**Hand-over note after the visit to a harbour and river survey company**

They survey harbours, canals and river mouths from crewed launches, and build most of their field equipment themselves. They want an uncrewed, decked survey motorboat of the 6 m class that runs its lines by autopilot or radio. They plan twelve a year.

What it must do:

- Carry 200 kg of instruments in a dry hold. They come in cases of up to 800 x 400 x 300 mm, lifted in from the quay.
- Reach 25 knots, and run four hours at full power. Their bases stock only diesel.
- Float in 0.5 m of water when loaded. Swimmers and mooring ropes are about, so nothing may turn outside the hull.
- Brake from full speed, go astern, and steer while going astern.
- If weed stops the drive, someone alongside must be able to clear it afloat, without a diver.
- Stop by hand from either side and when the radio link is lost. No single stuck contact may keep the engine running.

What it must fit:

- Their shed and trailer take 6.8 m length, 2.0 m beam and 2.2 m height above the keel, with everything fitted.
- Dry mass up to 1,200 kg. A quay crane lifts it loaded.
- It is towed and winched from the bow with up to 10 kN.
- All their electronics run on 12 V. Their radar has a 300 mm radome with four M6 threads on a 180 mm circle. Its middle must be at least 1.2 m above the water.
- Navigation lights as the collision rules ask of a power vessel under 12 m.

It lives in salt water and gets run onto gravel. Their own workshop welds, turns and mills. They want to make the wearing parts of the drive from drawings, not send a unit away.

They aim at 160,000 euros a boat, without the survey instruments.

# The design

## Loads I work with

Loaded, the boat weighs 1,060 + 200 + 120 kg of fuel, about 1.4 t. For slamming at 25 knots I take 4 g on everything carried, 50 kPa on the bottom and 15 kPa on the sides. Welded 5052 plate yields at about 90 MPa.

## Shallow water, swimmers and twelve boats a year

| Choice | Taken | Rejected, and why |
|---|---|---|
| Drive | Waterjet in a stern pocket | A propeller of some 350 mm under the keel makes the draught about 0.75 m, and turns outside the hull |
| Jet | Our own castings and turned parts | A bought unit comes proven, but its wearing parts come from its supplier |
| Shell | Welded aluminium plate | Glass fibre needs two 6 m moulds before the first boat, and suits gravel less |
| Mast | Tube frame on the deck's edge | A lone 50 x 2 mm post: 45 kg at 4 g is 1.8 kN, x 560 mm / 3,480 mm³ = 290 MPa, above the yield of 316 |
| Deck | Screwed to the hull | A welded deck needs an engine hatch where the mast stands |

The price aim decides the shell. Hull and deck are flat facets, and only the bow is rolled, each plate in a single curve.

## Three bays under one deck

The engine bay ends at x = 2,140 mm from the transom. Tank and batteries follow to 3,195, then the hold to 5,260, with foam ahead of it. So two bulkheads part the instruments from the engine, and the fuel sits near the boat's middle.

Four hours need 4 x 110 kW x 0.23 kg/kWh = 101 kg, or 120 l. The tank holds about 143 l.

Two foredeck leaves open the hold on either side of a spine. Each opening is 1,770 mm long and over 470 mm wide above the floor, so the cases go straight down. The payload at 4 g puts 9.6 kPa on the floor: 0.75 x 0.0096 x 500² / 4.76² = 79 MPa between frames.

The bottom is 4.76 mm plate. The long flat strip between keel and girder, 272 mm wide, sees 0.5 x 0.05 x 272² / 4.76² = 82 MPa. The sides are 3.42 mm and the deck 3.04 mm.

Between the hold's last frame and the bow bulkhead the bottom panels would be up to about 330 mm wide and see 0.5 x 0.05 x 330² / 4.76² = 120 MPa in a slam. A bow girder on each side halves them to 185 mm at most: 0.5 x 0.05 x 185² / 4.76² = 38 MPa. The girder carries a strip 174 mm wide over 557 mm: 8.7 x 557² / 8 / 4,100 mm³ = 82 MPa, even with free ends.

## Pump and shaft

The pump passes about 0.3 m³/s through a 126 mm outlet, so the jet leaves at 24 m/s and pushes 1,025 x 0.3 x 24 = 7.4 kN at rest; I size the parts for 7.5. At 25 knots some 3.4 kN are left, against an estimated drag of 0.2 x 13.6 = 2.7 kN.

110 kW at 4,000 rpm is 263 N m. Taken on the 27 mm left beside the impeller's key seat, that is 68 MPa. Three 7307 bearings and a tail bush carry the shaft. Two in tandem take the thrust: (67 / 4.3)³ x 10⁶ / 240,000 gives about 16,000 h.

The pump is piloted metal to metal onto the duct and passes the jet wall with 1.5 mm of play, so the hull can't pull it out of line.

A 115 mm port over the duct carries a standpipe to 560 mm above the keel, about 170 mm above the loaded waterline. It can be opened afloat.

## Steering and going astern

A nozzle swings 27 degrees each way. Behind it a bucket drops 45 degrees and sends the jet forward, down and outboard through two ducts. The nozzle feeds the bucket, so it also steers astern.

| Axis | Needed | Available |
|---|---|---|
| Steering | 240 N m | 340 rated; its 7 kN actuator is limited to half its current |
| Bucket | 1,120 N m in a crash stop | 7 kN x 203 mm = 1,420 N m peak, 1,180 rated |

Both actuators stand dry inside the hull. Long guide bushes take the rods' side load off them. The bucket's stroke is 168 of 180 mm. Only its starboard arm is driven, so a 70 x 5 mm tube takes the port arm round. With the bucket down the engine is held under 2,300 rpm.

## Pieces, materials, processes

| Family | Material | Process, and what it asks |
|---|---|---|
| Hull, deck, frames, bucket plates | 5052-H32 | Laser-cut, some rolled or folded, welded; flat or singly curved |
| Beds, stringers, ribs, bucket tube | 6063-T6 | Sawn bar and tube |
| Intake duct | A356 | Sand cast round a core; 1.5 degrees of draft |
| Stator, cone, nozzle | A356 | Investment cast, for curved vanes and thin walls |
| Impeller | 316 | Investment cast; tips turned true |
| Pump and bearing housings | 6061-T6 | Turned; no tooling at twelve a year |
| Shaft, pivots | 316 | Turned |
| Bushes, wear ring | Acetal | Turned; replaced in the buyer's shop |
| Mast | 316 tube, 42 x 2 | Sawn, notched, welded |
| Air ducts, camera housing | PA12 | Printed |

Engine, gearbox, actuators, jointed shaft, seals, batteries and sensors are bought.

## Stops, cables and hoses

Two outside buttons, the radio stop, the extinguisher's pressure switch and an exhaust temperature switch hold two relays in. The relays' contacts lie in series, so one stuck contact still leaves the other. Each button and the radio stop have two contacts in series as well: with one, a stuck contact would leave only the other stops. Bilge pumps are fed ahead of the battery isolator and stay live.

Power runs mostly to starboard and signals to port, through potted grommets. Mast cables rise inside the centre post. The exhaust climbs over a gooseneck before the transom.

## Building and service

Hull and deck are welded and painted apart. Skin fittings and bilge pumps go in first, then the jet, the engine, the tank and the batteries. The deck is screwed down with M6 at 150 mm, and the mast follows. With the 150 mm intermediate shaft out, bearings and seal come off forward while the engine stays.

## Check against the brief

| Target | Verdict |
|---|---|
| 200 kg, cases | Met for a spread load, 79 of 90 MPa; two of the largest cases side by side overhang the tapering floor by about 80 mm: must two fit, and the floor be widened? Dryness to be tested with a hose |
| 25 knots | To be tested, as is line keeping by autopilot |
| Four hours | Met by calculation: 120 of 143 l of diesel |
| Draught 0.5 m | About 0.39 m estimated; to be tested |
| Nothing turning outside | Met for the impeller, which is in its housing behind a grate; missed for the bucket, which only swings, but reaches 160 mm behind the transom. A fixed guard must surround its swing, open only where the jets leave; its shape and its fixing have to be worked out |
| Brake, astern, steer astern | Steering torque met, 240 of 340 N m; the bucket's not shown, as its rating is only 5 % above an estimate: the load has to be measured; missed for the bucket's welds, which lack their gussets; stopping distance to be tested |
| Clear weed afloat | To be tested for the reach from alongside, which is long: the port opens above the water, and the hatch over it has twelve star knobs, where screws would need a key. A 1.2 m hook comes with the boat, as the grate lies 0.96 m under the hatch; it is loose gear and has to be ordered besides the parts list. Missed for safety: a switch under the port's cover, with two contacts in series, must stop the engine; its seat and its way into the stop circuit have to be worked out |
| Stops | Met: both buttons, the radio stop and the relays each have a second contact in series with the first, so a stuck one can't keep the engine running. That the receiver opens its contacts on a lost link has still to be tested |
| 6.8 x 2.0 x 2.2 m | Met: 6.17 m with the bucket down, which leaves 0.63 m for its guard, 1.74 m, and 2.14 m to the top of the white light |
| 1,200 kg dry | 1,060 kg estimated; to be weighed |
| Crane lift | Lugs' eyes met: two of four at 6.8 kN each see 24 of 90 MPa; their welds and the 3.04 mm frames behind them have to be worked out. Missed for the aft slings, which must be led up past the mast's tubes. A spreader must hold them clear; its length and section have to be worked out |
| Tow 10 kN | Eye met: 10,000 / (2 x 20.3 x 9.53) = 26 of 90 MPa beside it; the lug's weld to the stem, and its bending under a slanting pull, still need a sum |
| 12 V, radar | Met: all units take 12 V; the radar sits on four M6 at 180 mm, its middle about 1.45 m above the water, over the 1.2 asked |
| Lights | Met: a single white light stands on the centre line above the radome, 2.12 m over the keel, and the side lights on the roof at 1.11 m. That is 1.01 m between them, where the rules ask for 1 m. On a short stem, with the side lights on the mast's shelf, it would be only about 0.3 m, and the radome would blank part of the white light |
| Salt water, gravel | Six anodes fitted, their life to be worked out; the bottom is figured for slamming, not stones, and the grate passes 31 mm ones: grounding to be tested |
| Own repair | Met for bushes, wear ring and shaft; missed for the impeller, which is a casting, and for bearings and seals, which are bought. Would spares of these do for the buyer? |
| 160,000 euros | Not costed yet, and has to be before release; plate without moulds and turned housings serve it |

Weak spots:

- The bucket's welds reach an estimated 82 MPa with full helm, close to 90. They hold the brake, so they need gussets, whose places and size have to be worked out.
- The raised bucket clears the pocket's roof by only 8 mm.
- The hold's sides have no stringers and reach about 89 MPa, too near 90 on an assumed load: stringers have to be worked out. The bow girders and the flat bottom strips may reach 82. All get strain gauges on the first boat.
- Changing the engine means lifting the deck.

## Not yet safe near swimmers

The model that follows has no guard round the bucket, no gussets on its welds, no switch under the weed port's cover and no spreader. These four hold up its release, and so do the open sums above.

design.py (build123d, millimetres) builds the pieces and their assembly, and ends with product, the parts list, where each made piece names the folder of its shop programs. Its other words: bodies: what moves as one, the first standing still; joins: how the copies of a body hold; joints: a tree, each at 0 in the pose drawn; stops: copies that meet at the end of a range; loops: pins that close a linkage; cables: drawn only; order: each copy with the way it comes from, and how far; show: about six seconds of the product at work; carries: the load of its use; yearly: how many are made in a year; spec: the ratings, loads, sizes and flows of such a product; turn: leaves its place by turning; drives: what moves each axis; tools: tool points with their payload; balances: it walks, flies, swims or balances. Part 1 of 7:

FILE: design.py
"""Uncrewed survey boat: welded aluminium hull and deck, inboard diesel, waterjet, stainless sensor mast.

x runs forward from the transom, y to port, z up from the keel. Handed pieces are drawn for starboard.
"""

import functools
import math

from build123d import *


SKIN_T = 3.04
SIDE_T = 3.42
BOTTOM_T = 4.76
DECK_FLANGE_T = 6.35
HEAVY_T = 9.53
BLOCK_T = 12.7
MAST_PLATE_T = 1.9
SHELF_T = 6.35
GASKET_GAP, GASKET_T = 2, 2.4  # a flat gasket as fitted and free
WELD_GAP = 0.08

# Deck joint: two flanges screwed hard onto a spacer, a sponge seal inboard of the screws and a rubbing strip round them
SHEER_Z = 650
SPACER_T, SPACER_W = 2, 50
DECK_SEAL = (25, 3)  # free
SEAL_Z = SHEER_Z - DECK_FLANGE_T - SPACER_T
HULL_TOP = SEAL_Z - HEAVY_T
HALF_BEAM = 860
PARALLEL_X = 3200
FLANGE_W = 100
FLANGE_TURN = (5325, -597)
BOW_X = 5995
STERN_LIP = 90
STERN_FLANGE_X = 40
FLANGE_BUTT_X = 3015
SCREW_EDGE = 25
SCREW_PITCH = 150
STRIP_W = 8
EYES_ABOVE = (915, 3190)  # for fenders and lines; the boat is lifted by the lugs inside its side hatches
EYES_BELOW = (880, 4450)
TOW_EYE, TOW_EYE_R = (5918, 562), 38  # on the stem, in line with the pull: for towing and winching, 10 kN
TOW_LUG = (490, 5975)  # its foot on the stem, and its tip under the flange
TOW_LINER = (27, 35, 14)

# Deck facets
BAND_Y = 800
BAND_LEAN = 24
BAND_R = 9400
KNUCKLE_Z = 820
SHOULDER_SLOPE = 23
SHOULDER_FALL = 3.2
STERN_RAKE = 18
SLOPE_FOOT_X = 185
ROOF_AFT = (705, -305, 1070)
ROOF_CROWN = (2330, -280, 1082)
BROW_FOOT = (3300, 0, 949)
FOREDECK_FALL = 4.1
BOW_FEET = ((5310, -538), (5690, -325), (5935, 0))
BOW_LEANS = (26, 40)

# Hull lines
KEEL_Z = 5
DEADRISE = 17
SIDE_Y = 795
SIDE_FLARE = 16
STEM_RAKE = 29
SIDE_TURN = (5310, -533)
STEM_X = 5925
FOREFOOT_X = 3600
FOREFOOT_END = (5760, 0, 425)
FOREFOOT_SWEEP = 0.5

# Framing
BULKHEADS = (2140, 3195, 5260)
FRAMES = (440, 880, 1300, 1720, 2490, 2850)
HOLD_FRAMES = (3700, 4200, 4700)
DECK_FRAMES = (720, 1170)
FRAME_WEB = 70
DECK_WEB = 55
LIMBER_R = 22
GIRDER_Y = 260
GIRDER_TOP = 240
BED = (70, 16)
BED_X = 1230
STRINGER = (50, 5)
BOTTOM_STRINGER_Y = 480
SIDE_STRINGER_Z = 400
STRINGER_END = 3060
KEEL_BAR_H = 50
HOLD_GIRDERS_Y = (230, 450)
BOW_GIRDER_Y = 380
BULKHEAD_CAP_W = 30
BULKHEAD_SEAL = (20, 12)  # free
HOLD_FLOOR_Z = 345
HOLD_FLOOR = (3520, 820, 560)  # aft end, and its width there and forward
SHELF_SPAN = (300, 600)
POCKET_TOP = 595
JET_WALL_X = 430
PAD_TOP = 60
PAD_Y = 165
PAD_END = 1110
RAMP_END, RAMP_TIP = 2000, 20  # where it would run out, and how far short it is cut
LUG_FRAMES = (3, 5)  # the frames that carry the lifting lugs
LUG_EYE, LUG_Z = (680, 585, 26, 35), (440, 620)  # y, z, bore and rim; foot and head
LANYARD_HOLE = 7

# Hatches: each laps its opening and squeezes a sponge strip by 4 mm. Inside the strip a welded coaming stiffens the opening and turns away what seeps past
HATCH_GAP = 8
SPONGE_W, SPONGE_T, SPONGE_SINK = 12, 12, 1.5  # free, and the share of its squeeze that is drawn into its seat
COAMING_LIP, COAMING_DEPTH = 5, 25  # above the deck and under it
COAMING_PLAY = 10  # on each side of a tongue or catch
RIVET_D, RIVET_HOLE = 4, 4.1
HATCH_LAP = 20
HATCH_R = 5
HATCH_FOOT_Z = 775
HATCH_HEAD_Z = 1080
AFT_HATCH = ((1278, 1212), (2072, 2100))
FORWARD_HATCH = ((2270, 2190), (3095, 3170))
FORWARD_HATCH_NIP = ((3025, HATCH_FOOT_Z), (3110, 842))
SIDE_HANDLES = ((1425, 1935), (2400, 2970))
SIDE_HANDLE_Y = 632
LATCHES = ((1345, 2020), (2320, 2960))
TONGUES = ((1400, 1900), (2380, 2700))
TONGUE, TONGUE_BEND = (50, 45, 15), 30  # width, reach and heel; 7 degrees steeper than the hatch's way in
CATCHES = ((1390, 1975), (2365, 2915))
CATCH_RAMP, CATCH_DEPTH, CATCH_Y = 50, 12, 690
HATCH_TILT = 3  # lifts the catches over the rim
LEAF_X = (3385, 5195)
LEAF_GAP = 4
SPINE_W = 70
SPINE_WEB, SPINE_FLANGE_W = 110, 50
HINGE_ENDS = ((3515, -666), (4830, -536))
HINGE_COUNT = 4
LEAF_AFT_NIP = ((3385, -625), (3450, -672))
LEAF_BOW_NIP = ((4900, -529), (5195, -452))
LEAF_HANDLES = (3620, 5065)
LEAF_HANDLE_Y = 110
LEAF_LOCKS = (3445, 5135)
LEAF_LOCK_Y = 270
LEAF_RIBS = (3515, 3850, 4300, 4750, 5065)
LEAF_RIB = (340, 30, 4)
LEAF_BEAM, LEAF_BEAM_Y = (1600, 60, 5), 52  # along the inboard edge
LEAF_SWING = 110
HANDLE_PITCH = 130
HANDLE_H = 46
PANEL_AT = (1648, 1027)
PANEL = (160, 92)
VENT_AT = (2412, 1000)
VENT = (290, 56)
VENT_SLOTS = (6, 42, 30, 34)
HATCH_PLUG_AT, HATCH_PLUG_D = (-135, -38), 6  # from the vent's middle
VENT_MOUTH, VENT_LAND = (280, 38), 10  # the funnel behind the slots
BREATHER_AT = (1122, 1020)
STERN_CLEAT = (125, 670)
BOW_CLEAT = (5320, 370)
CLEAT_PITCH = 50
CLEAT_BACKING = (90, 50, 6.35)
CLEAT_STUD_L = 21
STERN_OPENING, STERN_OPENING_AT = (410, 470), 335  # over the jet, and its middle up the aft slope
STERN_LAP = 25
STERN_SLOTS, STERN_SLOTS_AT = (8, 23, 175, 15), 150  # count, pitch, length and width; their foot up the slope
AIR_BOX, AIR_BOX_Y = (346, 222), 114
AIR_PIPE_D, AIR_PIPE_GAP = 152, 40

# Mast. Its shelf and platform lean forward, to lie level when the boat planes
MAST_D, MAST_WALL = 42, 2
POST_D = 50
MAST_TILT = 3.5
MAST_NODE = (2115, 0, 1375)
MAST_FOOT_Y = 833
MAST_FEET = (1100, 1838)
MAST_KNEES = (898, 915)
FOOT_PLATE = (170, 50)
FOOT_BOLTS = (-70, -42, 42, 70)
BRACE_Z = 1032
STRUT_FOOT_Z = 1315
SHELF_Y = 250
SHELF_X = (-420, 410)
PLATFORM_Y = 300
PLATFORM_Z = 230
PLATFORM_X = (-880, -660, -180)
STRUT_HEAD_X = -605
CROSS_TUBES = (-555, -305)
POST_X = -250
POST_FOOT_D = 110
POST_BOLT_R = 42
NOTCH_EAR = 6
NOTCH_D = 42.07  # a 1 21/32 inch cutter
RADOME_D = 300
RADOME_X = -432
RADOME_Z = 188
ANTENNA = (52, 215)
ANTENNAS = ((-775, 100), (-655, 130))
COMPASS_AT = (-690, -70)
CAMERA_X = 340
SIDE_CAMERA_AT = (-515, -205)
RADIO_BOX = (190, 240, 120)
RADIO_BOX_DROP = 46
RADIO_BOX_X = -400
SIDE_LIGHT_AT = (2250, -200)  # on the roof
PUCK_AT = (-875, 0)  # an all-round white light; its stem lifts it over the radome, and 1 m above the side lights
CLOCK_PIN = (4, 14)  # its diameter and its distance ahead of a unit's screw
RADIO_PLUGS, RADIO_PLUG_Z, RADIO_PLUG = (64, 32, 0), -135, (18, 48)  # on the box's port side

# Waterjet, in a pocket of the stern
JET_Z = 220
IMPELLER_D = 212
PUMP_BORE = 214
WEAR_RING = (230, 96)
PUMP_FLANGE = (290, 14)
WALL_PLAY = 1.5  # all round the pump, where it passes the jet wall
WALL_SEAL = (5, 6)  # solid rubber, screwed tight between jet wall and duct; fitted and free
WALL_BOLT_HOLE, WALL_WASHER = 10, (8.4, 16, 1.6)
DUCT_BED = (4, 5)  # rubber under the duct's foot, fitted and free
PUMP_BOLT_R = 133
PUMP_PILOT_D = 240
HOUSING_L = 100
HOUSING_WAIST_D = 246
PILOT_L = 5
HUB_D, HUB_NOSE_D = 84, 50
IMPELLER_X = (334, 447)
NUT_RECESS = (52, 26)
BLADES = 3
BLADE_WRAP = 110
BLADE_SPAN = (14, 86)
BLADE_T, BLADE_ROOT = (3, 7), 4
VANES = 8
VANE_T, VANE_NOSE = 6, 3
VANE_INLET = 48  # the swirl behind the impeller at full power
VANE_X = (324, 274, 260)  # nose, end of the curve and tail
JET_WALL = 6
OUTLET_D = 126
STATOR_X = (262, 200, 118)  # joint with the outlet cone, its neck and its outlet
CONE_PILOT = (222, 4)
CONE_FLANGE = (242, 12)
CONE_BOLT_R, CONE_BOSS_D, CONE_TAP = 128, 26, 23
STATOR_HUB_X = (328, 262, 205)
TAIL_BUSH = (22, 30, 50)
TAIL_FLANGE, TAIL_SCREW_R, TAIL_TAP = (50, 3), 20, 11
TAIL_FLUTES = (25, 3)  # across both, and their width
WET_PLAY = 0.3  # in acetal bushes, which close when pressed in and swell in water
RING_LOCK = (6, 12, 4)  # set screw, its length and its reach into the wear ring
STEER_X = 135
STEER_RANGE = 27
STEER_PAD = 88
NOZZLE_BORE = ((92, 18), (92, -25), (67, -80), (67, -135))
TILLER, TILLER_TAP = (118, 152), 28
GUSSET = (50, 152, 10)  # angle, reach and thickness
BUCKET_X = 285
BUCKET_RANGE = 45
BUCKET_PAD, BUCKET_PAD_W = 143, 44
BUCKET_Y = 148  # inside the arms
BUCKET_HUB_R, BUCKET_BOSS_D = 42, 72
BUCKET_LEVER, LEVER_W = 220, 50
LEVER_SPACER = (40, 80)  # from the eye
SCOOP_AT = (-300, 68)  # a duct's axis: astern of the pivot, and off the jet's axis
SCOOP_ROLL = 35  # each duct leans outboard about the jet's axis
SCOOP_SPAN = (-40, 150)
SCOOP_LAND = 6
SPLITTER_R = 312  # its edge swings clear of the nozzle
SCOOP_R = 130
SCOOP_ARC = (90, 230)
SCOOP_T = BLOCK_T  # of the ducts and their cheeks
ARM_FOOT, ARM_HEEL = (-122, 12), 18  # along a duct's cheek, from the duct's axis; its height at the aft end
BUCKET_TUBE, BUCKET_TUBE_AT, BUCKET_TUBE_LAND = (70, 5), (-263, 195), 8  # between the arms: it swings over the tiller and under the pocket's roof
BUCKET_TUBE_DRAIN = (14, 22)  # its diameter, and how far under the tube's axis

# Pivots and linkage. Each pivot has a spigot in a bore of its casting; the bucket's link is held in a fork at both ends.
# In a crash stop the link carries 5.5 kN and the bucket's starboard pivot 10 kN: 12 MPa on their bushes
PIVOT, BUCKET_PIVOT, LINK_PIVOT = (22, 25, 32), (40, 46, 56), (25, 30, 38)  # pin, bush and their flanges
PIVOT_SPIGOT, BUCKET_SPIGOT, LINK_SPIGOT = (15, 4), (24, 6), (16, 6)  # diameter and length
SPIGOT_PLAY, SPIGOT_ROOM = 0.04, 0.5  # round it and under it
DRILL_POINT, REAM_STOCK = 118, 0.5
PIVOT_L, PIVOT_BUSH_L, PIVOT_FLOAT = 18, 14, 0.5
PIVOT_TAP, BUCKET_TAP = 20, 30
BUSH_FLANGE_T = 2
SLEEVE_FLANGE_T, SLEEVE_BORE = 4, 10.5
BUCKET_FLANGE_T, BUCKET_BORE = 6, 13
LINK_W, LINK_T = 44, 19.05
LINK_THREAD = 10
LINK_PIN_PLAY = 0.1  # h11
STEER_LINK, BUCKET_LINK = 125, 200
FORK, FORK_SLOT, FORK_THREAD = (50, 100), (25, 50), (24, 2)  # DIN 71752 G 25 x 50: side and length, slot and its depth, thread
FORK_NUT_T = 12
PIN_GRIP, PIN_CLIP, PIN_GROOVE = 50.6, (33, 1.2), (23.9, 1.3)  # DIN 471
ROD_D, ROD_L = 25, 490  # its length counts from the fork's eye
STEER_ROD_Y, BUCKET_ROD_Z = 112, 208  # between the ends of each lever's arc
TRUNK, TRUNK_END = (90, 5), 690  # the wet tube in which the bucket's link runs forward of the jet wall
GUIDE, GUIDE_PILOT = (80, 76), (45, 12)  # diameter and length
GUIDE_BUSH = (32, 70)
GUIDE_SCREWS = (57, 28)
ROD_SEAL = (25, 35, 7)
ACTUATOR_FLANGE_T, ACTUATOR_L = 12, 330

# Anodes: two on the hull, and one on each part of the jet that its bushes or its paint cut off from them
DISC_ANODES, ANODE_T = (70, 100), 13
BUCKET_ANODE_AT, NOZZLE_ANODE_AT, ANODE_TAP = (-175, 105), (93, 107), 18
ANODE_AT = (250, 150)  # x and z on the pocket's walls

# Intake duct: the water passage as (x, top, bottom) of oval sections
DUCT_ROWS = ((420, 327, 113), (490, 327, 113), (560, 319, 100), (640, 295, 50), (730, 249, -24), (820, 196, -76), (920, 134, -100), (1020, 72, -110), (1090, 30, -114))
DUCT_WALL = 8
DUCT_FOOT = (1078, 150, 14)  # front end, half width, thickness
DUCT_FLANGE_D, DUCT_FLANGE_T = 304, 17
DUCT_SCREWS = [(500 + 108 * k, y) for k in range(6) for y in (-135, 135)] + [(1060, -90), (1060, 90)]
CAST_DRAFT, SAND_FILLET, WAX_FILLET = 1.5, 3, 2
SHAFT_BOSS = (700, 930, 88, 68)  # from, to, outside, bore
BOSS_FLANGE = (136, 16)
BOSS_BOLT_R = 59
BOSS_PILOT_D = 80
BOSS_RING, RING_GAP = (75, 2.5), 2  # O-ring, and the room that an O-ring is squeezed into
WEED_PORT = (585, 348, 166, 115)  # x, top, outside, bore
WEED_BOLT_R, WEED_TAP = 73, 16
WEED_TOP, WEED_WALL = 560, 5  # of the standpipe, 170 above the loaded waterline
WEED_EARS = ((-86, 0), (86, 0))
WEED_PLUG = (335, 15)  # the height of its middle, and the slope of the duct's roof
MOUTH, MOUTH_R = ((626, 45), (722, 104), (950, 104), (1034, 50)), 60
LIP_R = (8, 4)  # under and over
MOUTH_RAMP = (1085, 9, 100)  # where it leaves the bottom, its angle and its width
GRATE = (5, 36, 20, 70)  # bars, their pitch, depth and taper
GRATE_X = (575, 1108)

# Pump shaft and its bearing, three 7307: two in tandem take the jet's 7.5 kN for 16,000 hours at 4,000 rpm, the third is opposed.
# With the intermediate shaft out, coupling, bearing housing and seal come off forward, and the engine stays in place
SHAFT_D = 45
SHIM_T = 0.91
BEARING_X, THRUST_WASHER = 959, (48, 3.04)
NUT_SEAT_X, NUT_WASHER = 1100, (50, 6.35)
SHAFT_X = (272, 345, 364, IMPELLER_X[1] + SHIM_T, BEARING_X - THRUST_WASHER[1], NUT_SEAT_X - 3, 1118)  # journal, thread, impeller seat, body, bearing seat, thread
IMPELLER_SEAT_D, HUB_PLAY = 32, 0.05
SHAFT_THREAD = (25, 1.5)
RELIEF = (22.6, 3)
KEY = (10, 8, 70)  # DIN 6885
KEY_DEPTH, HUB_KEYWAY = 5, 3.3
KEYSEAT_W = KEY[0] - 0.03  # P9
KEYS_X = (406, 1060)
BEARING, BEARING_GRIP = (35, 80, 63), 0.02
GREASE_ROOM = 9
BEARING_HOUSING_D = 104
SEAL_HEAD, SEAL_SEAT, SEAL_GRIP = (61, 35), (63, 10), 0.08  # outside and length
SEAL_LEAD = (2, 30)  # length and angle
CIRCLIP, CIRCLIP_GROOVE = (53, 1.75), (42.5, 1.85)  # DIN 471
INNER_SEAL, OUTER_SEAL = (45, 62, 7), (50, 68, 8)  # DIN 3760
CAP_T = 12
CAP_PILOT_L = 3
CAP_BOLT_R = 46
COUPLING_X = (1110, 1260)
COUPLING_SLIDE = 16  # in the intermediate shaft
COUPLING_PILOT = (63, 3)  # H7/h6
COUPLING_FLANGE, COUPLING_NECK = (126, 14), (76, 22)
COUPLING_BOLT_R = 50

# Machinery and tank
MOUNTS_X = (1430, 1950)
MOUNT = (110, 66, 38)  # bolt pitch, height, stud
TANK_X = (2260, 3080)
TANK_Y = 217
TANK_Z = (115, 560)
TANK_R, TANK_LID_T = 6, 6.35
TANK_PAD = (190, 40, 4)
FILLER_X, SENDER_X = 2950, 2340
DECK_FILL_X, DECK_FILL_D, FILL_HOSE_D = 2965, 64, 38  # flush and painted like the deck
SENDER_BOLT_R, SENDER_ANGLES = 27, (0, 68, 140, 220, 292)  # SAE J1810 five-hole flange
TANK_STRAP, BATTERY_STRAP = (40, 4.76), (30, 3)
STRAP_R, STRAP_GAP = 5, 1
TANK_CHOCK = (564, 30, 16)
BATTERY = (353, 175, 190)  # EN 50342 size L5
BATTERY_AT = (2400, 440)
BATTERY_STRAP_PITCH = 236
LONG_UNIT_AT, LONG_UNIT_PITCH = (650, 460), 380
SHORT_UNIT_AT, SHORT_UNIT_PITCH = (1200, 550), 150  # the strainer, outboard of the exhaust hose so that its basket lifts out
BOX_AT, BOX_FEET = (2940, 450), (380, 180)
BOX = (340, 230, 110)
BOX_WALL = 4
ISOLATOR_H = 20
BOARD = (120, 90, 1.6)
BOARD_HOLES = (110, 80)
BOARD_R = 3
TERMINALS = ((-40, -36), (0, -36), (40, -36), (46, 22), (48, -14))  # supply, stop loop, engine, autopilot, contactor
SEACOCK_AT = (1510, -380)
SOUNDER_AT, SOUNDER_D = (3370, -170), 51
SOUNDER_Z = (28, 80)  # the level faces of its fairing and its wedge
FAIRING, WEDGE_D = (260, 90), 80
OUTLETS = ((2900, 508), (2900, 464))
EXHAUST_AT = (460, 450)
GOOSENECK_AT, GOOSENECK_TOP, GOOSENECK_R = (270, 500), 770, 60  # its crest lies 365 above the waterline
STERN_OUTLET_AT, DRAIN_PLUG_AT = (-480, 560), (-305, 135)
SEPARATOR = (345, 170, 170)
SEPARATOR_MOUTH = (242, 185, 130)  # its middle, length and width
SEPARATOR_BAFFLES, BAFFLE_GAP = (70, 140), 70
FUNNEL_FOOT = (345, 80)  # its middle and width
STACK_Y, STACK_W = 280, 28  # two stacks beside each funnel air the battery bay
INLET_STACK, OUTLET_STACK = (290, 60, 50), (105, 56, 115)  # middle, from the bulkhead; length and height
GAS_TRANSIT, GAS_HOSE_D = (0, 940), 10  # the batteries' own gas leaves by hoses to the breathers
SEPARATOR_AT = (330, 825)
SEPARATOR_SPIGOT_D = 125
BLOWER = (166, 130)
TRANSITS = ((-480, 540), (480, 540), (-130, 590), (130, 590))  # power, signals, fuel and bilge water
TRANSIT_D = 60
KEEL_PUMP_Z, PUMP_AT, AFT_PUMP_AT = 88, (45, 102), (530, 154)
SOCKET_AT = (-300, 420)
SWITCHES_Y, SWITCH_Z = (-350, 350), 540
FILTER_AT = (-300, 420)
BILGE_PANEL_AT, BILGE_PANEL = (200, 420), (70, 150, 50)
FLOATS_Y, FLOAT_Z = (150, 90, -120), 190  # a high-water switch in each bay, above where its pump starts
WALL_PAD = (110, 50)  # welded on a bulkhead, so that no screw goes through it

# Camera
CAMERA_D = 145
CAMERA_NECK = (90, 70)
CAMERA_H = 138
DOME_R = 52
DOME_DROP = 15
DOME_SCREW_R = 64
CAMERA_SCREW_R = 36
CAMERA_WALL = 3
NECK_RING, DOME_RING = (55, 2.5), (110, 2.5)  # O-rings
PAN_MOTOR, TILT_MOTOR = (45, 22, 12), (28, 14, 6)  # diameter, length, bore
PAN_DECK = 88
YOKE_T = 3
YOKE_Y = 36
CAMERA_BLOCK = (30, 28, 28)


def sin(degrees):
    return math.sin(math.radians(degrees))


def cos(degrees):
    return math.cos(math.radians(degrees))


def tan(degrees):
    return math.tan(math.radians(degrees))


# Planes. A plate lies on a plane and grows along its normal; a limit keeps what lies behind it.
def facet(point, normal, along=(1, 0, 0)):
    normal, along = Vector(normal).normalized(), Vector(along).normalized()
    if abs(normal.dot(along)) > 0.999:
        along = Vector(0, 1, 0)
    return Plane(origin=Vector(point), x_dir=along - normal * normal.dot(along), z_dir=normal)


def through(a, b, c):
    return facet(a, (Vector(b) - Vector(a)).cross(Vector(c) - Vector(a)))


def athwart(a, b):
    """The plane square to the side view through two (x, z); its normal lies to the left of a to b."""
    return facet((a[0], 0, a[-1]), (a[-1] - b[-1], 0, b[0] - a[0]))


def upright(a, b, lean=0, z=0):
    """The plane on the line between two (x, y); its normal lies to the right of a to b, and it leans away from it."""
    run = (Vector(b) - Vector(a)).normalized()
    return facet((*a, z), (run.Y * cos(lean), -run.X * cos(lean), sin(lean)), run)


def aft_of(x):
    return facet((x, 0, 0), (1, 0, 0))


def ahead_of(x):
    return facet((x, 0, 0), (-1, 0, 0))


def below(z):
    return facet((0, 0, z), (0, 0, 1))


def above(z):
    return facet((0, 0, z), (0, 0, -1))


def inboard(y):
    return facet((0, -y, 0), (0, -1, 0))


def outboard(y):
    return facet((0, -y, 0), (0, 1, 0))


def beyond(plane):
    return Plane(origin=plane.origin, x_dir=plane.x_dir, z_dir=-plane.z_dir)


def across(point):
    return Vector(point.X, -point.Y, point.Z)


def port(plane):
    return Plane(origin=across(plane.origin), x_dir=across(plane.x_dir), z_dir=across(plane.z_dir))


def both(*planes):
    return [side for plane in planes for side in (plane, port(plane))]


def pair(plane, thickness):
    """A flat plate to starboard, and the same plate turned over to port."""
    return [plane, beyond(port(plane.offset(thickness)))]


def crease(own, other, thickness=SKIN_T):
    """The limit at a hollow crease: the plate stops where the two outer edges meet."""
    angle = own.z_dir.get_angle(other.z_dir)
    return beyond(other.offset(thickness * (1 - cos(angle)) + 0.02 * sin(angle)))


def spot(plane, x=None, y=None, z=None, lift=0):
    """The plane moved to its point with two given coordinates, then lifted along its normal."""
    known, normal = [x, y, z], tuple(plane.z_dir)
    rest = plane.z_dir.dot(plane.origin) - sum(v * n for v, n in zip(known, normal) if v is not None)
    point = Vector([rest / n if v is None else v for v, n in zip(known, normal)])
    return Plane(origin=point + plane.z_dir * lift, x_dir=plane.x_dir, z_dir=plane.z_dir)


def shifted(plane, x=0, y=0, z=0):
    return Plane(origin=plane.from_local_coords((x, y, z)), x_dir=plane.x_dir, z_dir=plane.z_dir)


def seen_from(axes, plane):
    return Plane(axes.location.inverse() * plane.location)


def seen_in_boat(axes, plane):
    return Plane(axes.location * plane.location)


def flat(plane, places):
    """Where points, or the origins of planes, lie on a plate."""
    return [tuple(plane.to_local_coords(p.origin if isinstance(p, Plane) else Vector(p)))[:2] for p in places]


def ring(radius, count, start=0):
    return [(radius * cos(start + 360 * k / count), radius * sin(start + 360 * k / count)) for k in range(count)]


def grid(dx, dy):
    return [(i * dx / 2, j * dy / 2) for i in (-1, 1) for j in (-1, 1)]


def trimmed(shape, *limits):
    for limit in limits:
        body = Solid.make_box(40000, 40000, 20000, shifted(limit, -20000, -20000, -20000)) if isinstance(limit, Plane) else limit
        shape = max(shape.intersect(body), key=lambda part: part.area)
    return shape


def outline(plane, *limits):
    """What the limits leave of a plane, in the plane's own coordinates."""
    face = plane.to_local_coords(trimmed(Face.make_rect(14000, 14000, plane), *limits).face())
    return face if face.normal_at().Z > 0 else -face


def room(*limits):
    return trimmed(Solid.make_box(7000, 3000, 3000, Plane((-500, -1500, -500))), *limits)


def arc_radius(axes, point):
    """Of the arc that leaves the origin of axes along their x and passes the point."""
    p = axes.to_local_coords(Vector(point))
    return (p.X**2 + p.Y**2) / (2 * abs(p.Y))


# The moulded surfaces of the deck: the inside of its plating
KNUCKLE_Y = BAND_Y - (KNUCKLE_Z - SHEER_Z) * tan(BAND_LEAN)
BAND = facet((0, -BAND_Y, SHEER_Z), (0, -cos(BAND_LEAN), sin(BAND_LEAN)))
BAND_AXES = facet((PARALLEL_X, -BAND_Y, SHEER_Z), (0, sin(BAND_LEAN), cos(BAND_LEAN)))
SHOULDER = facet((0, -KNUCKLE_Y, KNUCKLE_Z), (0, -tan(SHOULDER_SLOPE), 1))
BOW_SHOULDER = facet((PARALLEL_X, -KNUCKLE_Y, KNUCKLE_Z), (tan(SHOULDER_FALL), -tan(SHOULDER_SLOPE), 1))
STERN_BAND = facet((0, 0, SHEER_Z), (-cos(STERN_RAKE), 0, sin(STERN_RAKE)), (0, 1, 0))
STERN_DECK = below(KNUCKLE_Z)
SLOPE = athwart((SLOPE_FOOT_X, KNUCKLE_Z), ROOF_AFT)
ROOF = athwart(ROOF_AFT, ROOF_CROWN)
BROW = athwart(ROOF_CROWN, BROW_FOOT)
COWL = through(ROOF_AFT, BROW.intersect(SHOULDER).intersect(aft_of(PARALLEL_X)), ROOF_CROWN)
FOREDECK = facet(BROW_FOOT, (tan(FOREDECK_FALL), 0, 1))
CHEEK, NOSE = (upright(BOW_FEET[k], BOW_FEET[k + 1], BOW_LEANS[k], SHEER_Z) for k in (0, 1))
STARBOARD = outboard(0)

# The moulded surfaces of the hull: planes aft, cylinders forward
SIDE = facet((0, -SIDE_Y, HULL_TOP), (0, -1, -tan(SIDE_FLARE)))
SIDE_AXES = facet((PARALLEL_X, -SIDE_Y, HULL_TOP), (tan(STEM_RAKE), -tan(SIDE_FLARE), 1))
BOTTOM = facet((0, 0, KEEL_Z), (0, -tan(DEADRISE), -1))
BOTTOM_AXES = facet((FOREFOOT_X, 0, KEEL_Z), (-FOREFOOT_SWEEP, -1, tan(DEADRISE)))
RAMP = beyond(athwart((PAD_END, KEEL_Z + PAD_Y * tan(DEADRISE)), (RAMP_END, KEEL_Z)))
TRANSOM = ahead_of(0)


def curved_body(axes, *points):
    """All that lies inside a shell which runs straight to the origin of axes, then in tangent arcs through the points."""
    with BuildPart() as body:
        with BuildSketch(Plane.XY.offset(-3500)):
            with BuildLine():
                edge = Line((-4500, 0), (0, 0))
                for point in flat(axes, points):
                    edge = TangentArc(edge @ 1, point, tangent=edge % 1)
                Polyline(edge @ 1, ((edge @ 1).X, 2500), (-4500, 2500), (-4500, 0))
            make_face()
        extrude(amount=7000, dir=(0, 0, 1))
    return axes.from_local_coords(body.part.solid())


@functools.cache
def band_body():
    return curved_body(BAND_AXES, BAND_AXES.from_local_coords((BAND_R * sin(18), BAND_R * (1 - cos(18)), 0)))


@functools.cache
def side_body():
    return curved_body(SIDE_AXES, (*SIDE_TURN, HULL_TOP), (STEM_X, 0, HULL_TOP))


@functools.cache
def bottom_body():
    radius = arc_radius(BOTTOM_AXES, FOREFOOT_END)
    return curved_body(BOTTOM_AXES, BOTTOM_AXES.from_local_coords((radius * sin(40), radius * (1 - cos(40)), 0)))


def tangent_line(axes):
    """The limit at which a flat plate butts against its rolled neighbour."""
    return facet(axes.origin, axes.x_dir, axes.z_dir)


def rolled_face(body, axes, index, *limits):
    """One of a body's cylinders, counted from aft and trimmed, in the coordinates of its axes."""
    face = body.faces().filter_by(GeomType.CYLINDER).sort_by(Axis(axes.origin, axes.x_dir))[index]
    return axes.to_local_coords(trimmed(face, *limits).face())


def hull_section(x, *limits, web=0):
    """The starboard half of the hull for a plate that ends forward at x, drawn in by the depth of a web."""
    inward = Pos(0, WELD_GAP + web, WELD_GAP + web)
    return outline(aft_of(x), STARBOARD, *limits, inward * side_body(), inward * bottom_body())


def deck_section(x, web=0):
    """The deck across the cowl, from the sheer up, drawn in by the depth of a web."""
    depth, foot = -WELD_GAP - web, above(SHEER_Z - 10 * bool(web))
    tops = [top.offset(depth) for top in (ROOF, BROW)]
    low, high = (outline(aft_of(x), foot, *tops, *both(BAND.offset(depth), side.offset(depth))) for side in (SHOULDER, COWL))
    return (low + high).face()


# The deck joint
def sheer_line(inset):
    """The starboard edge of the flanges from the end of the parallel sides to the bow, drawn in by inset."""
    start = Vector(PARALLEL_X, -HALF_BEAM)
    long = Edge.make_tangent_arc(start, (1, 0), FLANGE_TURN)
    tight = Edge.make_tangent_arc(FLANGE_TURN, long % 1, (BOW_X, 0))
    arcs = [[arc @ t + (arc.arc_center - arc @ t).normalized() * inset for t in (0, 0.5, 1)] for arc in (long, tight)]
    centre, radius = tight.arc_center, tight.radius - inset
    arcs[1][2] = Vector(centre.X + math.sqrt(radius**2 - centre.Y**2), 0)
    return [Edge.make_three_point_arc(*points) for points in arcs]


def sheer_plan(inset, stern):
    long, tight = sheer_line(inset)
    corners = [tight @ 1, Vector(stern, 0), Vector(stern, inset - HALF_BEAM), long @ 0]
    return Face(Wire([long, tight, *(Edge.make_line(a, b) for a, b in zip(corners, corners[1:]))]))


def on_sheer(x):
    """The place on the line of the deck screws at x."""
    if x <= PARALLEL_X:
        return facet((x, SCREW_EDGE - HALF_BEAM, 0), (0, 0, 1))
    arc = next(arc for arc in sheer_line(SCREW_EDGE) if x <= (arc @ 1).X + 1e-6)
    dx = x - arc.arc_center.X
    dy = math.sqrt(arc.radius**2 - dx**2)
    return facet((x, arc.arc_center.Y - dy, 0), (0, 0, 1), (dy, dx, 0))


def joint_screws():
    """The starboard screws of the deck joint; the mast's bolts and the eyes stand in for some."""
    path, first = Wire(sheer_line(SCREW_EDGE)), STERN_FLANGE_X + 50
    count = round(path.length / SCREW_PITCH)
    places = [(first + k * SCREW_PITCH, SCREW_EDGE - HALF_BEAM) for k in range(int((PARALLEL_X - first) / SCREW_PITCH) + 1)]
    places += [tuple(path @ ((k + 0.5) / count))[:2] for k in range(count)]
    taken = [(x, FOOT_PLATE[0] / 2 + 15) for x in MAST_FEET] + [(x, 40) for x in EYES_ABOVE + EYES_BELOW]
    return [p for p in places if all(abs(p[0] - x) > clear for x, clear in taken)]


SIDE_SCREWS = joint_screws()
STERN_SCREWS = [(-SCREW_EDGE, (k - 5.5) * SCREW_PITCH) for k in range(12)]
MAST_BOLTS = [(x + dx, -MAST_FOOT_Y) for x in MAST_FEET for dx in FOOT_BOLTS]
UPPER_EYES, LOWER_EYES = ([on_sheer(x) for x in eyes] for eyes in (EYES_ABOVE, EYES_BELOW))
BOW_EYE = facet((BOW_X - SCREW_EDGE - 8, 0, SHEER_Z), (0, 0, 1), (0, 1, 0))


# Hatch outlines, as limits
def side_hatch_limits(edges, *more):
    (aft_foot, aft_head), (fore_foot, fore_head) = edges
    return [athwart((aft_foot, HATCH_FOOT_Z), (aft_head, HATCH_HEAD_Z)), athwart((fore_head, HATCH_HEAD_Z), (fore_foot, HATCH_FOOT_Z)),
            above(HATCH_FOOT_Z), ROOF.offset(-4), *more]


def inset(limits, by=HATCH_LAP):
    return [limit.offset(-by) for limit in limits]


HATCH_LIFT = SKIN_T + HATCH_GAP
HATCH_TOP = HATCH_LIFT + SKIN_T
AFT_HATCH_LIMITS = side_hatch_limits(AFT_HATCH)
FORWARD_HATCH_LIMITS = side_hatch_limits(FORWARD_HATCH, BROW.offset(-4), beyond(athwart(*FORWARD_HATCH_NIP)))
SIDE_OPENINGS = [inset(AFT_HATCH_LIMITS), inset(FORWARD_HATCH_LIMITS)]
HINGE_A, HINGE_B = (spot(BOW_SHOULDER, x, y).origin for x, y in HINGE_ENDS)
HINGE_LINE = facet(HINGE_A, BOW_SHOULDER.z_dir, HINGE_B - HINGE_A)
HINGES = [shifted(HINGE_LINE, k * (HINGE_B - HINGE_A).length / (HINGE_COUNT - 1), 0, SKIN_T) for k in range(HINGE_COUNT)]
LEAF_EDGES = [ahead_of(LEAF_X[0]), aft_of(LEAF_X[1]), facet(HINGE_A, -HINGE_LINE.y_dir), upright(*LEAF_AFT_NIP), upright(*LEAF_BOW_NIP)]
LEAF_LIMITS = [*LEAF_EDGES, outboard(LEAF_GAP / 2)]
LEAF_OPENING = [*inset(LEAF_EDGES), outboard(SPINE_W / 2)]


def squared(limit, skin):
    """The inner face of a coaming that stands square on the skin."""
    return facet(limit.intersect(skin).position, limit.z_dir - skin.z_dir * limit.z_dir.dot(skin.z_dir)).offset(-WELD_GAP - SKIN_T)


def leaning(limit, skin):
    """The inner face of a coaming that crosses a crease, and so can't stand square: it clears the skin's cut edge."""
    return limit.offset(SKIN_T * min(0, limit.z_dir.dot(skin.z_dir)) - WELD_GAP - SKIN_T)


def side_coamings(rear, front, sill, head, brow=None, nip=None):
    walls = {"rear": leaning(rear, SHOULDER), "front": leaning(front, SHOULDER), "sill": squared(sill, BAND), "head": squared(head, COWL)}
    return walls | ({"brow": squared(brow, COWL), "shoulder": squared(brow, SHOULDER), "nip": leaning(nip, SHOULDER)} if brow else {})


COAMINGS = {"engine": side_coamings(*SIDE_OPENINGS[0]), "tank": side_coamings(*SIDE_OPENINGS[1]),
            "hold": {name: leaning(limit, BOW_SHOULDER if name in ("hinge", "rear nip") else FOREDECK)
                     for name, limit in zip(("rear", "front", "hinge", "rear nip", "front nip", "spine"), LEAF_OPENING)}}
SIDE_BAYS = ("engine", "tank")

# Where the deck's fittings stand
HANDLE_PLACES = [[spot(SHOULDER, x, -SIDE_HANDLE_Y, lift=HATCH_TOP) for x in xs] for xs in SIDE_HANDLES]
LEAF_HANDLE_PLACES = [spot(FOREDECK, x, -LEAF_HANDLE_Y, lift=HATCH_TOP) for x in LEAF_HANDLES]
LATCH_PLACES = [[spot(BAND.offset(SKIN_T), x, z=HATCH_FOOT_Z - 2) for x in xs] for xs in LATCHES]
LATCH_RIVETS, KEEPER_RIVETS = ((0, -12), (0, -32)), ((-5, 31), (5, 31))
HINGE_FOOT_RIVETS, HINGE_FLAP_RIVETS = ((-22, -19), (22, -19)), ((-22, 28), (22, 28))
HINGE_PIN = (0, -3, HATCH_LIFT + 7)
LOCK_PLACES = [spot(FOREDECK, x, -LEAF_LOCK_Y, lift=HATCH_TOP) for x in LEAF_LOCKS]
PANEL_PLACE, VENT_PLACE = (spot(COWL, x, z=z, lift=HATCH_TOP) for x, z in (PANEL_AT, VENT_AT))
PANEL_RIVETS = ((10 - PANEL[0] / 2, 0), (PANEL[0] / 2 - 10, 0))
STOP_BUTTON_AT = (40, 0)
VENT_RIVETS = ((10 - VENT[0] / 2, 0), (VENT[0] / 2 - 10, 0))
HATCH_PLUG_PLACE = shifted(VENT_PLACE, *HATCH_PLUG_AT)
BREATHER_PLACE = spot(COWL, BREATHER_AT[0], z=BREATHER_AT[1], lift=SKIN_T)
STERN_CLEAT_PLACE = spot(STERN_DECK, STERN_CLEAT[0], -STERN_CLEAT[1], lift=SKIN_T)
BOW_CLEAT_PLACE = spot(FOREDECK, BOW_CLEAT[0], -BOW_CLEAT[1], lift=SKIN_T)
DECK_FILL_PLACE = spot(BROW, DECK_FILL_X, 0, lift=SKIN_T)
STERN_HATCH = shifted(SLOPE, STERN_OPENING_AT, 0, SKIN_T + GASKET_GAP)
STERN_HATCH_SCREWS = [(i * (STERN_OPENING[0] + STERN_LAP) / 6, j * (STERN_OPENING[1] + STERN_LAP) / 6) for i in (-3, -1, 1, 3) for j in (-3, -1, 1, 3) if 3 in (abs(i), abs(j))]
AIR_BOX_SCREWS = [(x, side * (AIR_BOX[1] / 2 - 8)) for x in (-130, 20, 170) for side in (-1, 1)]
AIR_BOX_HOLES = [(x, y + side * AIR_BOX_Y) for side in (-1, 1) for x, y in AIR_BOX_SCREWS]
AIR_BOX_TIP = STERN_HATCH.from_local_coords((STERN_SLOTS_AT - STERN_OPENING_AT, 0, 0))
HATCH_SILL = BAND.intersect(COAMINGS["engine"]["sill"]).intersect(aft_of(0))
CATCH_EYE = Vector(0, -CATCH_Y - 14, KNUCKLE_Z)
LUG_LANYARD = (20 - LUG_EYE[0], LUG_EYE[1] - 40)
HANDLE_FEET, CLEAT_FEET = (((-pitch / 2, 0), (pitch / 2, 0)) for pitch in (HANDLE_PITCH, CLEAT_PITCH))
PILOT = 3.3  # for ST4.2 tapping screws


def each(places, points, lift=0):
    """A pattern of points on each of several places."""
    return [shifted(place, *point, lift) for place in places for point in points]


# The mast's nodes
MAST = facet(MAST_NODE, (sin(MAST_TILT), 0, cos(MAST_TILT)))
SHELF_TOP = MAST.offset(MAST_D / 2 + MAST_PLATE_T)
PLATFORM_TOP = SHELF_TOP.offset(PLATFORM_Z)


def on_mast(x, y, z=0):
    return MAST.from_local_coords((x, y, z))


def at_height(a, b, z):
    return a + (b - a) * ((z - a.Z) / (b.Z - a.Z))


REAR_HEEL, FRONT_HEEL = (Vector(x, -MAST_FOOT_Y, SHEER_Z + BOTTOM_T) for x in MAST_FEET)
REAR_KNEE, FRONT_KNEE = (Vector(x, -MAST_FOOT_Y, z) for x, z in zip(MAST_FEET, MAST_KNEES))
REAR_HIP, FRONT_HIP, SHELF_END = (on_mast(x, -SHELF_Y) for x in (SHELF_X[0], 0, SHELF_X[1]))
TAIL_TIP = on_mast(PLATFORM_X[0], 0, PLATFORM_Z)
TAIL_ROOT, STRUT_HEAD, BROW_NODE = (on_mast(x, -PLATFORM_Y, PLATFORM_Z) for x in (PLATFORM_X[1], STRUT_HEAD_X, PLATFORM_X[2]))
POST_HEAD = on_mast(POST_X, 0, PLATFORM_Z + MAST_D / 2)
POST_FOOT = facet(Axis(POST_HEAD, MAST.z_dir).intersect(ROOF.offset(SKIN_T)), ROOF.z_dir)
POST_HEEL = Axis(POST_HEAD, MAST.z_dir).intersect(POST_FOOT.offset(BOTTOM_T))
POST_BOLTS = each([POST_FOOT], ring(POST_BOLT_R, 4, 45))

# Each tube: its two nodes, then how each end is cut. A point: mitred to the tube that runs on to it. Two points: notched round the tube between them.
REAR_LEG, FRONT_LEG = (REAR_KNEE, REAR_HIP), (FRONT_KNEE, FRONT_HIP)
RAIL, TOP_RAIL = (REAR_HIP, SHELF_END), (BROW_NODE, TAIL_ROOT)
PORT_RAIL, PORT_TOP_RAIL = (tuple(map(across, rail)) for rail in (RAIL, TOP_RAIL))
SHELF_TIE, TOP_TIE = on_mast(SHELF_X[0] + 70, -SHELF_Y), on_mast(CROSS_TUBES[0], -PLATFORM_Y, PLATFORM_Z)

TUBES = {
    "rear foot": (REAR_HEEL, REAR_KNEE, [], [REAR_HIP]),
    "front foot": (FRONT_HEEL, FRONT_KNEE, [], [FRONT_HIP]),
    "rear leg": (*REAR_LEG, [REAR_HEEL], [SHELF_END]),
    "front leg": (*FRONT_LEG, [FRONT_HEEL], [RAIL]),
    "brace": (at_height(*REAR_LEG, BRACE_Z), at_height(*FRONT_LEG, BRACE_Z), [REAR_LEG], [FRONT_LEG]),
    "rail": (*RAIL, [REAR_KNEE], [across(SHELF_END)]),
    "nose tube": (SHELF_END, across(SHELF_END), [REAR_HIP], [across(REAR_HIP)]),
    "shelf tie": (SHELF_TIE, across(SHELF_TIE), [RAIL], [PORT_RAIL]),
    "front strut": (FRONT_HIP, BROW_NODE, [RAIL, FRONT_LEG], [TAIL_ROOT]),
    "rear strut": (at_height(*REAR_LEG, STRUT_FOOT_Z), STRUT_HEAD, [REAR_LEG], [TOP_RAIL]),
    "top rail": (*TOP_RAIL, [FRONT_HIP], [TAIL_TIP]),
    "tail tube": (TAIL_ROOT, TAIL_TIP, [BROW_NODE], [across(TAIL_ROOT)]),
    "top tie": (TOP_TIE, across(TOP_TIE), [TOP_RAIL], [PORT_TOP_RAIL]),
}


def tube_axes(name):
    a, b, start, end = TUBES[name]
    mate = (start or end)[0]
    return facet(a, b - a, mate[1] - mate[0] if isinstance(mate, tuple) else mate - (a if start else b))


def tube_cuts(name):
    """In the tube's own coordinates: the two saw cuts, facing outward, and the axes of its notches."""
    own = tube_axes(name)
    a, b, start, end = TUBES[name]
    saws, notches = [], []
    for node, out, cuts in ((a, -own.z_dir, start), (b, own.z_dir, end)):
        normal, point = out, node
        if cuts and isinstance(cuts[0], tuple):
            runs = [(q - p).normalized() for p, q in cuts]
            normal = (out - runs[0] * out.dot(runs[0])).normalized()
            point = node - normal * NOTCH_EAR
            notches += [facet(node, run) for run in runs]
        elif cuts:
            normal = out + (cuts[0] - node).normalized()
        saws.append(facet(point, normal))
    return [[seen_from(own, plane) for plane in planes] for planes in (saws, notches)]


# The jet's axis: z of these planes points forward, x to port, y up
def on_shaft(x):
    return facet((x, 0, JET_Z), (1, 0, 0))


DUCT_X = JET_WALL_X + BLOCK_T + WALL_SEAL[0]
DUCT_Z = PAD_TOP + DUCT_BED[0]
HOUSING_X = JET_WALL_X - HOUSING_L
BEARING_END = BEARING_X + BEARING[2]
PUMP_BOLTS = ring(PUMP_BOLT_R, 8, 22.5)
WALL_BOLTS = ring(PUMP_BOLT_R, 8)
SEAL_X = SHAFT_BOSS[1] - PILOT_L - SEAL_HEAD[1]
BUCKET_AXES = facet((BUCKET_X, 0, JET_Z), (0, -1, 0), (cos(BUCKET_RANGE), 0, -sin(BUCKET_RANGE)))
SCOOP_AXES = seen_in_boat(BUCKET_AXES, shifted(facet((0, 0, 0), (0, sin(SCOOP_ROLL), cos(SCOOP_ROLL))), SCOOP_AT[0], -SCOOP_AT[1]))
LINK_Y = BUCKET_Y + BLOCK_T + FORK_SLOT[0] / 2
LINK_PIN_L = LINK_T + 2 * BUSH_FLANGE_T + PIVOT_FLOAT
BUCKET_EYE = Vector(BUCKET_X + BUCKET_LEVER * sin(BUCKET_RANGE / 2), -LINK_Y, JET_Z + BUCKET_LEVER * cos(BUCKET_RANGE / 2))
BUCKET_ROD_EYE = Vector(BUCKET_EYE.X + math.sqrt(BUCKET_LINK**2 - (JET_Z + BUCKET_ROD_Z - BUCKET_EYE.Z) ** 2), -LINK_Y, JET_Z + BUCKET_ROD_Z)
STEER_EYE = Vector(STEER_X, TILLER[0], JET_Z + TILLER[1] + LINK_PIN_L / 2)


def steering_rod_x(angle):
    return STEER_X + TILLER[0] * sin(angle) + math.sqrt(STEER_LINK**2 - (TILLER[0] * cos(angle) - STEER_ROD_Y) ** 2)


STEER_ROD_EYE = Vector(steering_rod_x(0), STEER_ROD_Y, STEER_EYE.Z)
RODS = [facet(STEER_ROD_EYE, (0, 0, 1)), facet(BUCKET_ROD_EYE, (0, -1, 0))]
GUIDES = [facet((x + BLOCK_T, rod.origin.Y, rod.origin.Z), (1, 0, 0)) for rod, x in zip(RODS, (JET_WALL_X, TRUNK_END))]
ACTUATORS = [guide.offset(GUIDE[1]) for guide in GUIDES]
TRUNK_L = TRUNK_END - JET_WALL_X - BLOCK_T
TRUNK_PLACE = GUIDES[1].offset(-BLOCK_T - TRUNK_L)

# Framing and the places of the machinery
BAYS = [(0, BULKHEADS[0]), (BULKHEADS[0] + SKIN_T, BULKHEADS[1]), (BULKHEADS[1] + SKIN_T, BULKHEADS[2])]
GIRDER = inboard(GIRDER_Y)
GIRDER_FOOT = KEEL_Z + (GIRDER_Y + BOTTOM_T) * tan(DEADRISE)
BED_Y = GIRDER_Y + 2
BED_TOP = GIRDER_TOP + BED[1]
SHELF = below(GIRDER_TOP)
SHELF_Z = GIRDER_TOP + SHELF_T
KEEL_BAR = outboard(BOTTOM_T / 2)
HOLD_GIRDERS = [outboard(y) for y in HOLD_GIRDERS_Y]
BOW_GIRDER = outboard(BOW_GIRDER_Y)
STRINGERS = [beyond(spot(BOTTOM, 0, -BOTTOM_STRINGER_Y)), beyond(spot(SIDE, 0, z=SIDE_STRINGER_Z))]
SEACOCK_PLACE = spot(BOTTOM, *SEACOCK_AT, lift=BOTTOM_T)
SOUNDER_PLACE = facet((*SOUNDER_AT, SOUNDER_Z[0]), (0, 0, -1))
OUTLET_PLACES = [spot(SIDE, x, z=z, lift=SIDE_T) for x, z in OUTLETS]
EXHAUST_PLACE = facet((-BOTTOM_T, *EXHAUST_AT), (-1, 0, 0))
STERN_OUTLET, DRAIN_PLUG = (facet((-BOTTOM_T, *at), (-1, 0, 0)) for at in (STERN_OUTLET_AT, DRAIN_PLUG_AT))
EXHAUST_SCREWS = ring(60, 4, 45)
LONG_UNIT, SHORT_UNIT, BATTERY_PLACE, BOX_PLACE = (facet((x, -y, SHELF_Z), (0, 0, 1)) for x, y in (LONG_UNIT_AT, SHORT_UNIT_AT, BATTERY_AT, BOX_AT))
LONG_FEET, SHORT_FEET = (((-pitch / 2, 0), (pitch / 2, 0)) for pitch in (LONG_UNIT_PITCH, SHORT_UNIT_PITCH))
BATTERY_FEET = ((0, -BATTERY_STRAP_PITCH / 2), (0, BATTERY_STRAP_PITCH / 2))
CRADLES = FRAMES[-2:]
MOUNT_PLACES = both(*(facet((x, -BED_Y, BED_TOP), (0, 0, 1)) for x in MOUNTS_X))
MOUNT_BOLTS = ((-MOUNT[0] / 2, 0), (MOUNT[0] / 2, 0))


def on_bulkhead(index, y, z, forward=True):
    """A place on one face of a bulkhead; its y points up."""
    way = 1 if forward else -1
    return facet((BULKHEADS[index] + SKIN_T * forward, y, z), (way, 0, 0), (0, way, 0))


def on_pad(*place):
    return on_bulkhead(*place).offset(HEAVY_T)


def on_girder(x, y, z):
    """A pad's face that looks to port; its y points up."""
    return facet((x, y + HEAVY_T, z), (0, 1, 0), (-1, 0, 0))


# The engine bay is deepest forward at rest, and aft under way: it has a pump at each end
PUMP_PLACES = [on_pad(0, 0, KEEL_PUMP_Z, False), on_pad(0, -PUMP_AT[0], PUMP_AT[1]), on_pad(1, *PUMP_AT), on_girder(AFT_PUMP_AT[0], -GIRDER_Y, AFT_PUMP_AT[1])]
GOOSENECK_PLACE = on_girder(GOOSENECK_AT[0], GIRDER_Y + BOTTOM_T, GOOSENECK_AT[1])
SOCKET_PLACE = on_pad(1, *SOCKET_AT)
SWITCH_PLACES = [on_pad(0, y, SWITCH_Z) for y in SWITCHES_Y]
FILTER_PLACE = on_pad(0, *FILTER_AT, False)
BILGE_PANEL_PLACE = on_pad(0, *BILGE_PANEL_AT)
FLOAT_PLACES = [on_pad(index, y, FLOAT_Z, forward) for (index, forward), y in zip(((0, False), (0, True), (1, True)), FLOATS_Y)]
WALL_SCREWS = ((-45, 0), (45, 0))
SEPARATOR_PLACES = [on_bulkhead(0, side * SEPARATOR_AT[0], SEPARATOR_AT[1]) for side in (-1, 1)]
SEPARATOR_SCREWS = grid(SEPARATOR[1] - 24, SEPARATOR[2] - 24)
TRANSIT_PLACES = [[on_bulkhead(0, *at) for at in TRANSITS], [on_bulkhead(1, *TRANSITS[k]) for k in (0, 1, 3)]]
GAS_TRANSIT_PLACE = on_bulkhead(0, *GAS_TRANSIT)


def holes(points, diameter):
    """Round holes in the sketch that is being drawn."""
    if points:
        with Locations(*points):
            Circle(diameter / 2, mode=Mode.SUBTRACT)


def whole(half):
    """A starboard half section and its mirror image."""
    return (half + (-half.rotate(Axis.Y, 180))).face()


def whole_plan(inset, stern):
    return whole(sheer_plan(inset, stern).rotate(Axis.Z, 90)).rotate(Axis.Z, -90)


def to_port(part):
    with BuildPart() as twin:
        add(mirror(part, Plane.XZ, mode=Mode.PRIVATE))
    return twin.part


# Hull plating
def make_bottom_aft():
    with BuildPart() as plate:
        with BuildSketch():
            add(outline(BOTTOM, TRANSOM, aft_of(BULKHEADS[0]), SIDE, STARBOARD))
            add(outline(BOTTOM, aft_of(JET_WALL_X), inboard(GIRDER_Y)), mode=Mode.SUBTRACT)
            add(outline(BOTTOM, aft_of(PAD_END), inboard(PAD_Y)), mode=Mode.SUBTRACT)
            add(outline(BOTTOM, ahead_of(PAD_END), aft_of(RAMP_END - RAMP_TIP + WELD_GAP), beyond(RAMP)), mode=Mode.SUBTRACT)
            holes(flat(BOTTOM, [SEACOCK_PLACE]), 34)
        extrude(amount=BOTTOM_T)
    return plate.part


def make_bottom_mid():
    with BuildPart() as plate:
        with BuildSketch():
            add(outline(BOTTOM, ahead_of(BULKHEADS[0]), tangent_line(BOTTOM_AXES), STARBOARD, side_body()))
            holes(flat(BOTTOM, [spot(BOTTOM.offset(BOTTOM_T / 2), *SOUNDER_AT)]), SOUNDER_D + 6)
        extrude(amount=BOTTOM_T)
    return plate.part


def make_forefoot():
    with BuildPart() as plate:
        thicken(rolled_face(bottom_body(), BOTTOM_AXES, 0, STARBOARD, below(HULL_TOP), side_body()), BOTTOM_T)
    return plate.part


def make_port_forefoot():
    return to_port(make_forefoot())


def make_side_aft():
    with BuildPart() as plate:
        with BuildSketch():
            add(outline(SIDE, TRANSOM, aft_of(BULKHEADS[0]), BOTTOM, below(HULL_TOP)))
        extrude(amount=SIDE_T)
    return plate.part


def make_side_mid():
    with BuildPart() as plate:
        with BuildSketch():
            add(outline(SIDE, ahead_of(BULKHEADS[0]), tangent_line(SIDE_AXES), BOTTOM, below(HULL_TOP)))
            holes(flat(SIDE, OUTLET_PLACES), 27)
        extrude(amount=SIDE_T)
    return plate.part


def make_side_fore():
    with BuildPart() as plate:
        thicken(rolled_face(side_body(), SIDE_AXES, 0, below(HULL_TOP), STARBOARD, bottom_body()), SIDE_T)
    return plate.part


def make_port_side_fore():
    return to_port(make_side_fore())


def make_stem_plate():
    with BuildPart() as plate:
        thicken(rolled_face(side_body(), SIDE_AXES, 1, below(HULL_TOP), STARBOARD, bottom_body()), SIDE_T)
    return plate.part


def make_port_stem_plate():
    return to_port(make_stem_plate())


TOW_PLACE = outboard(HEAVY_T / 2)
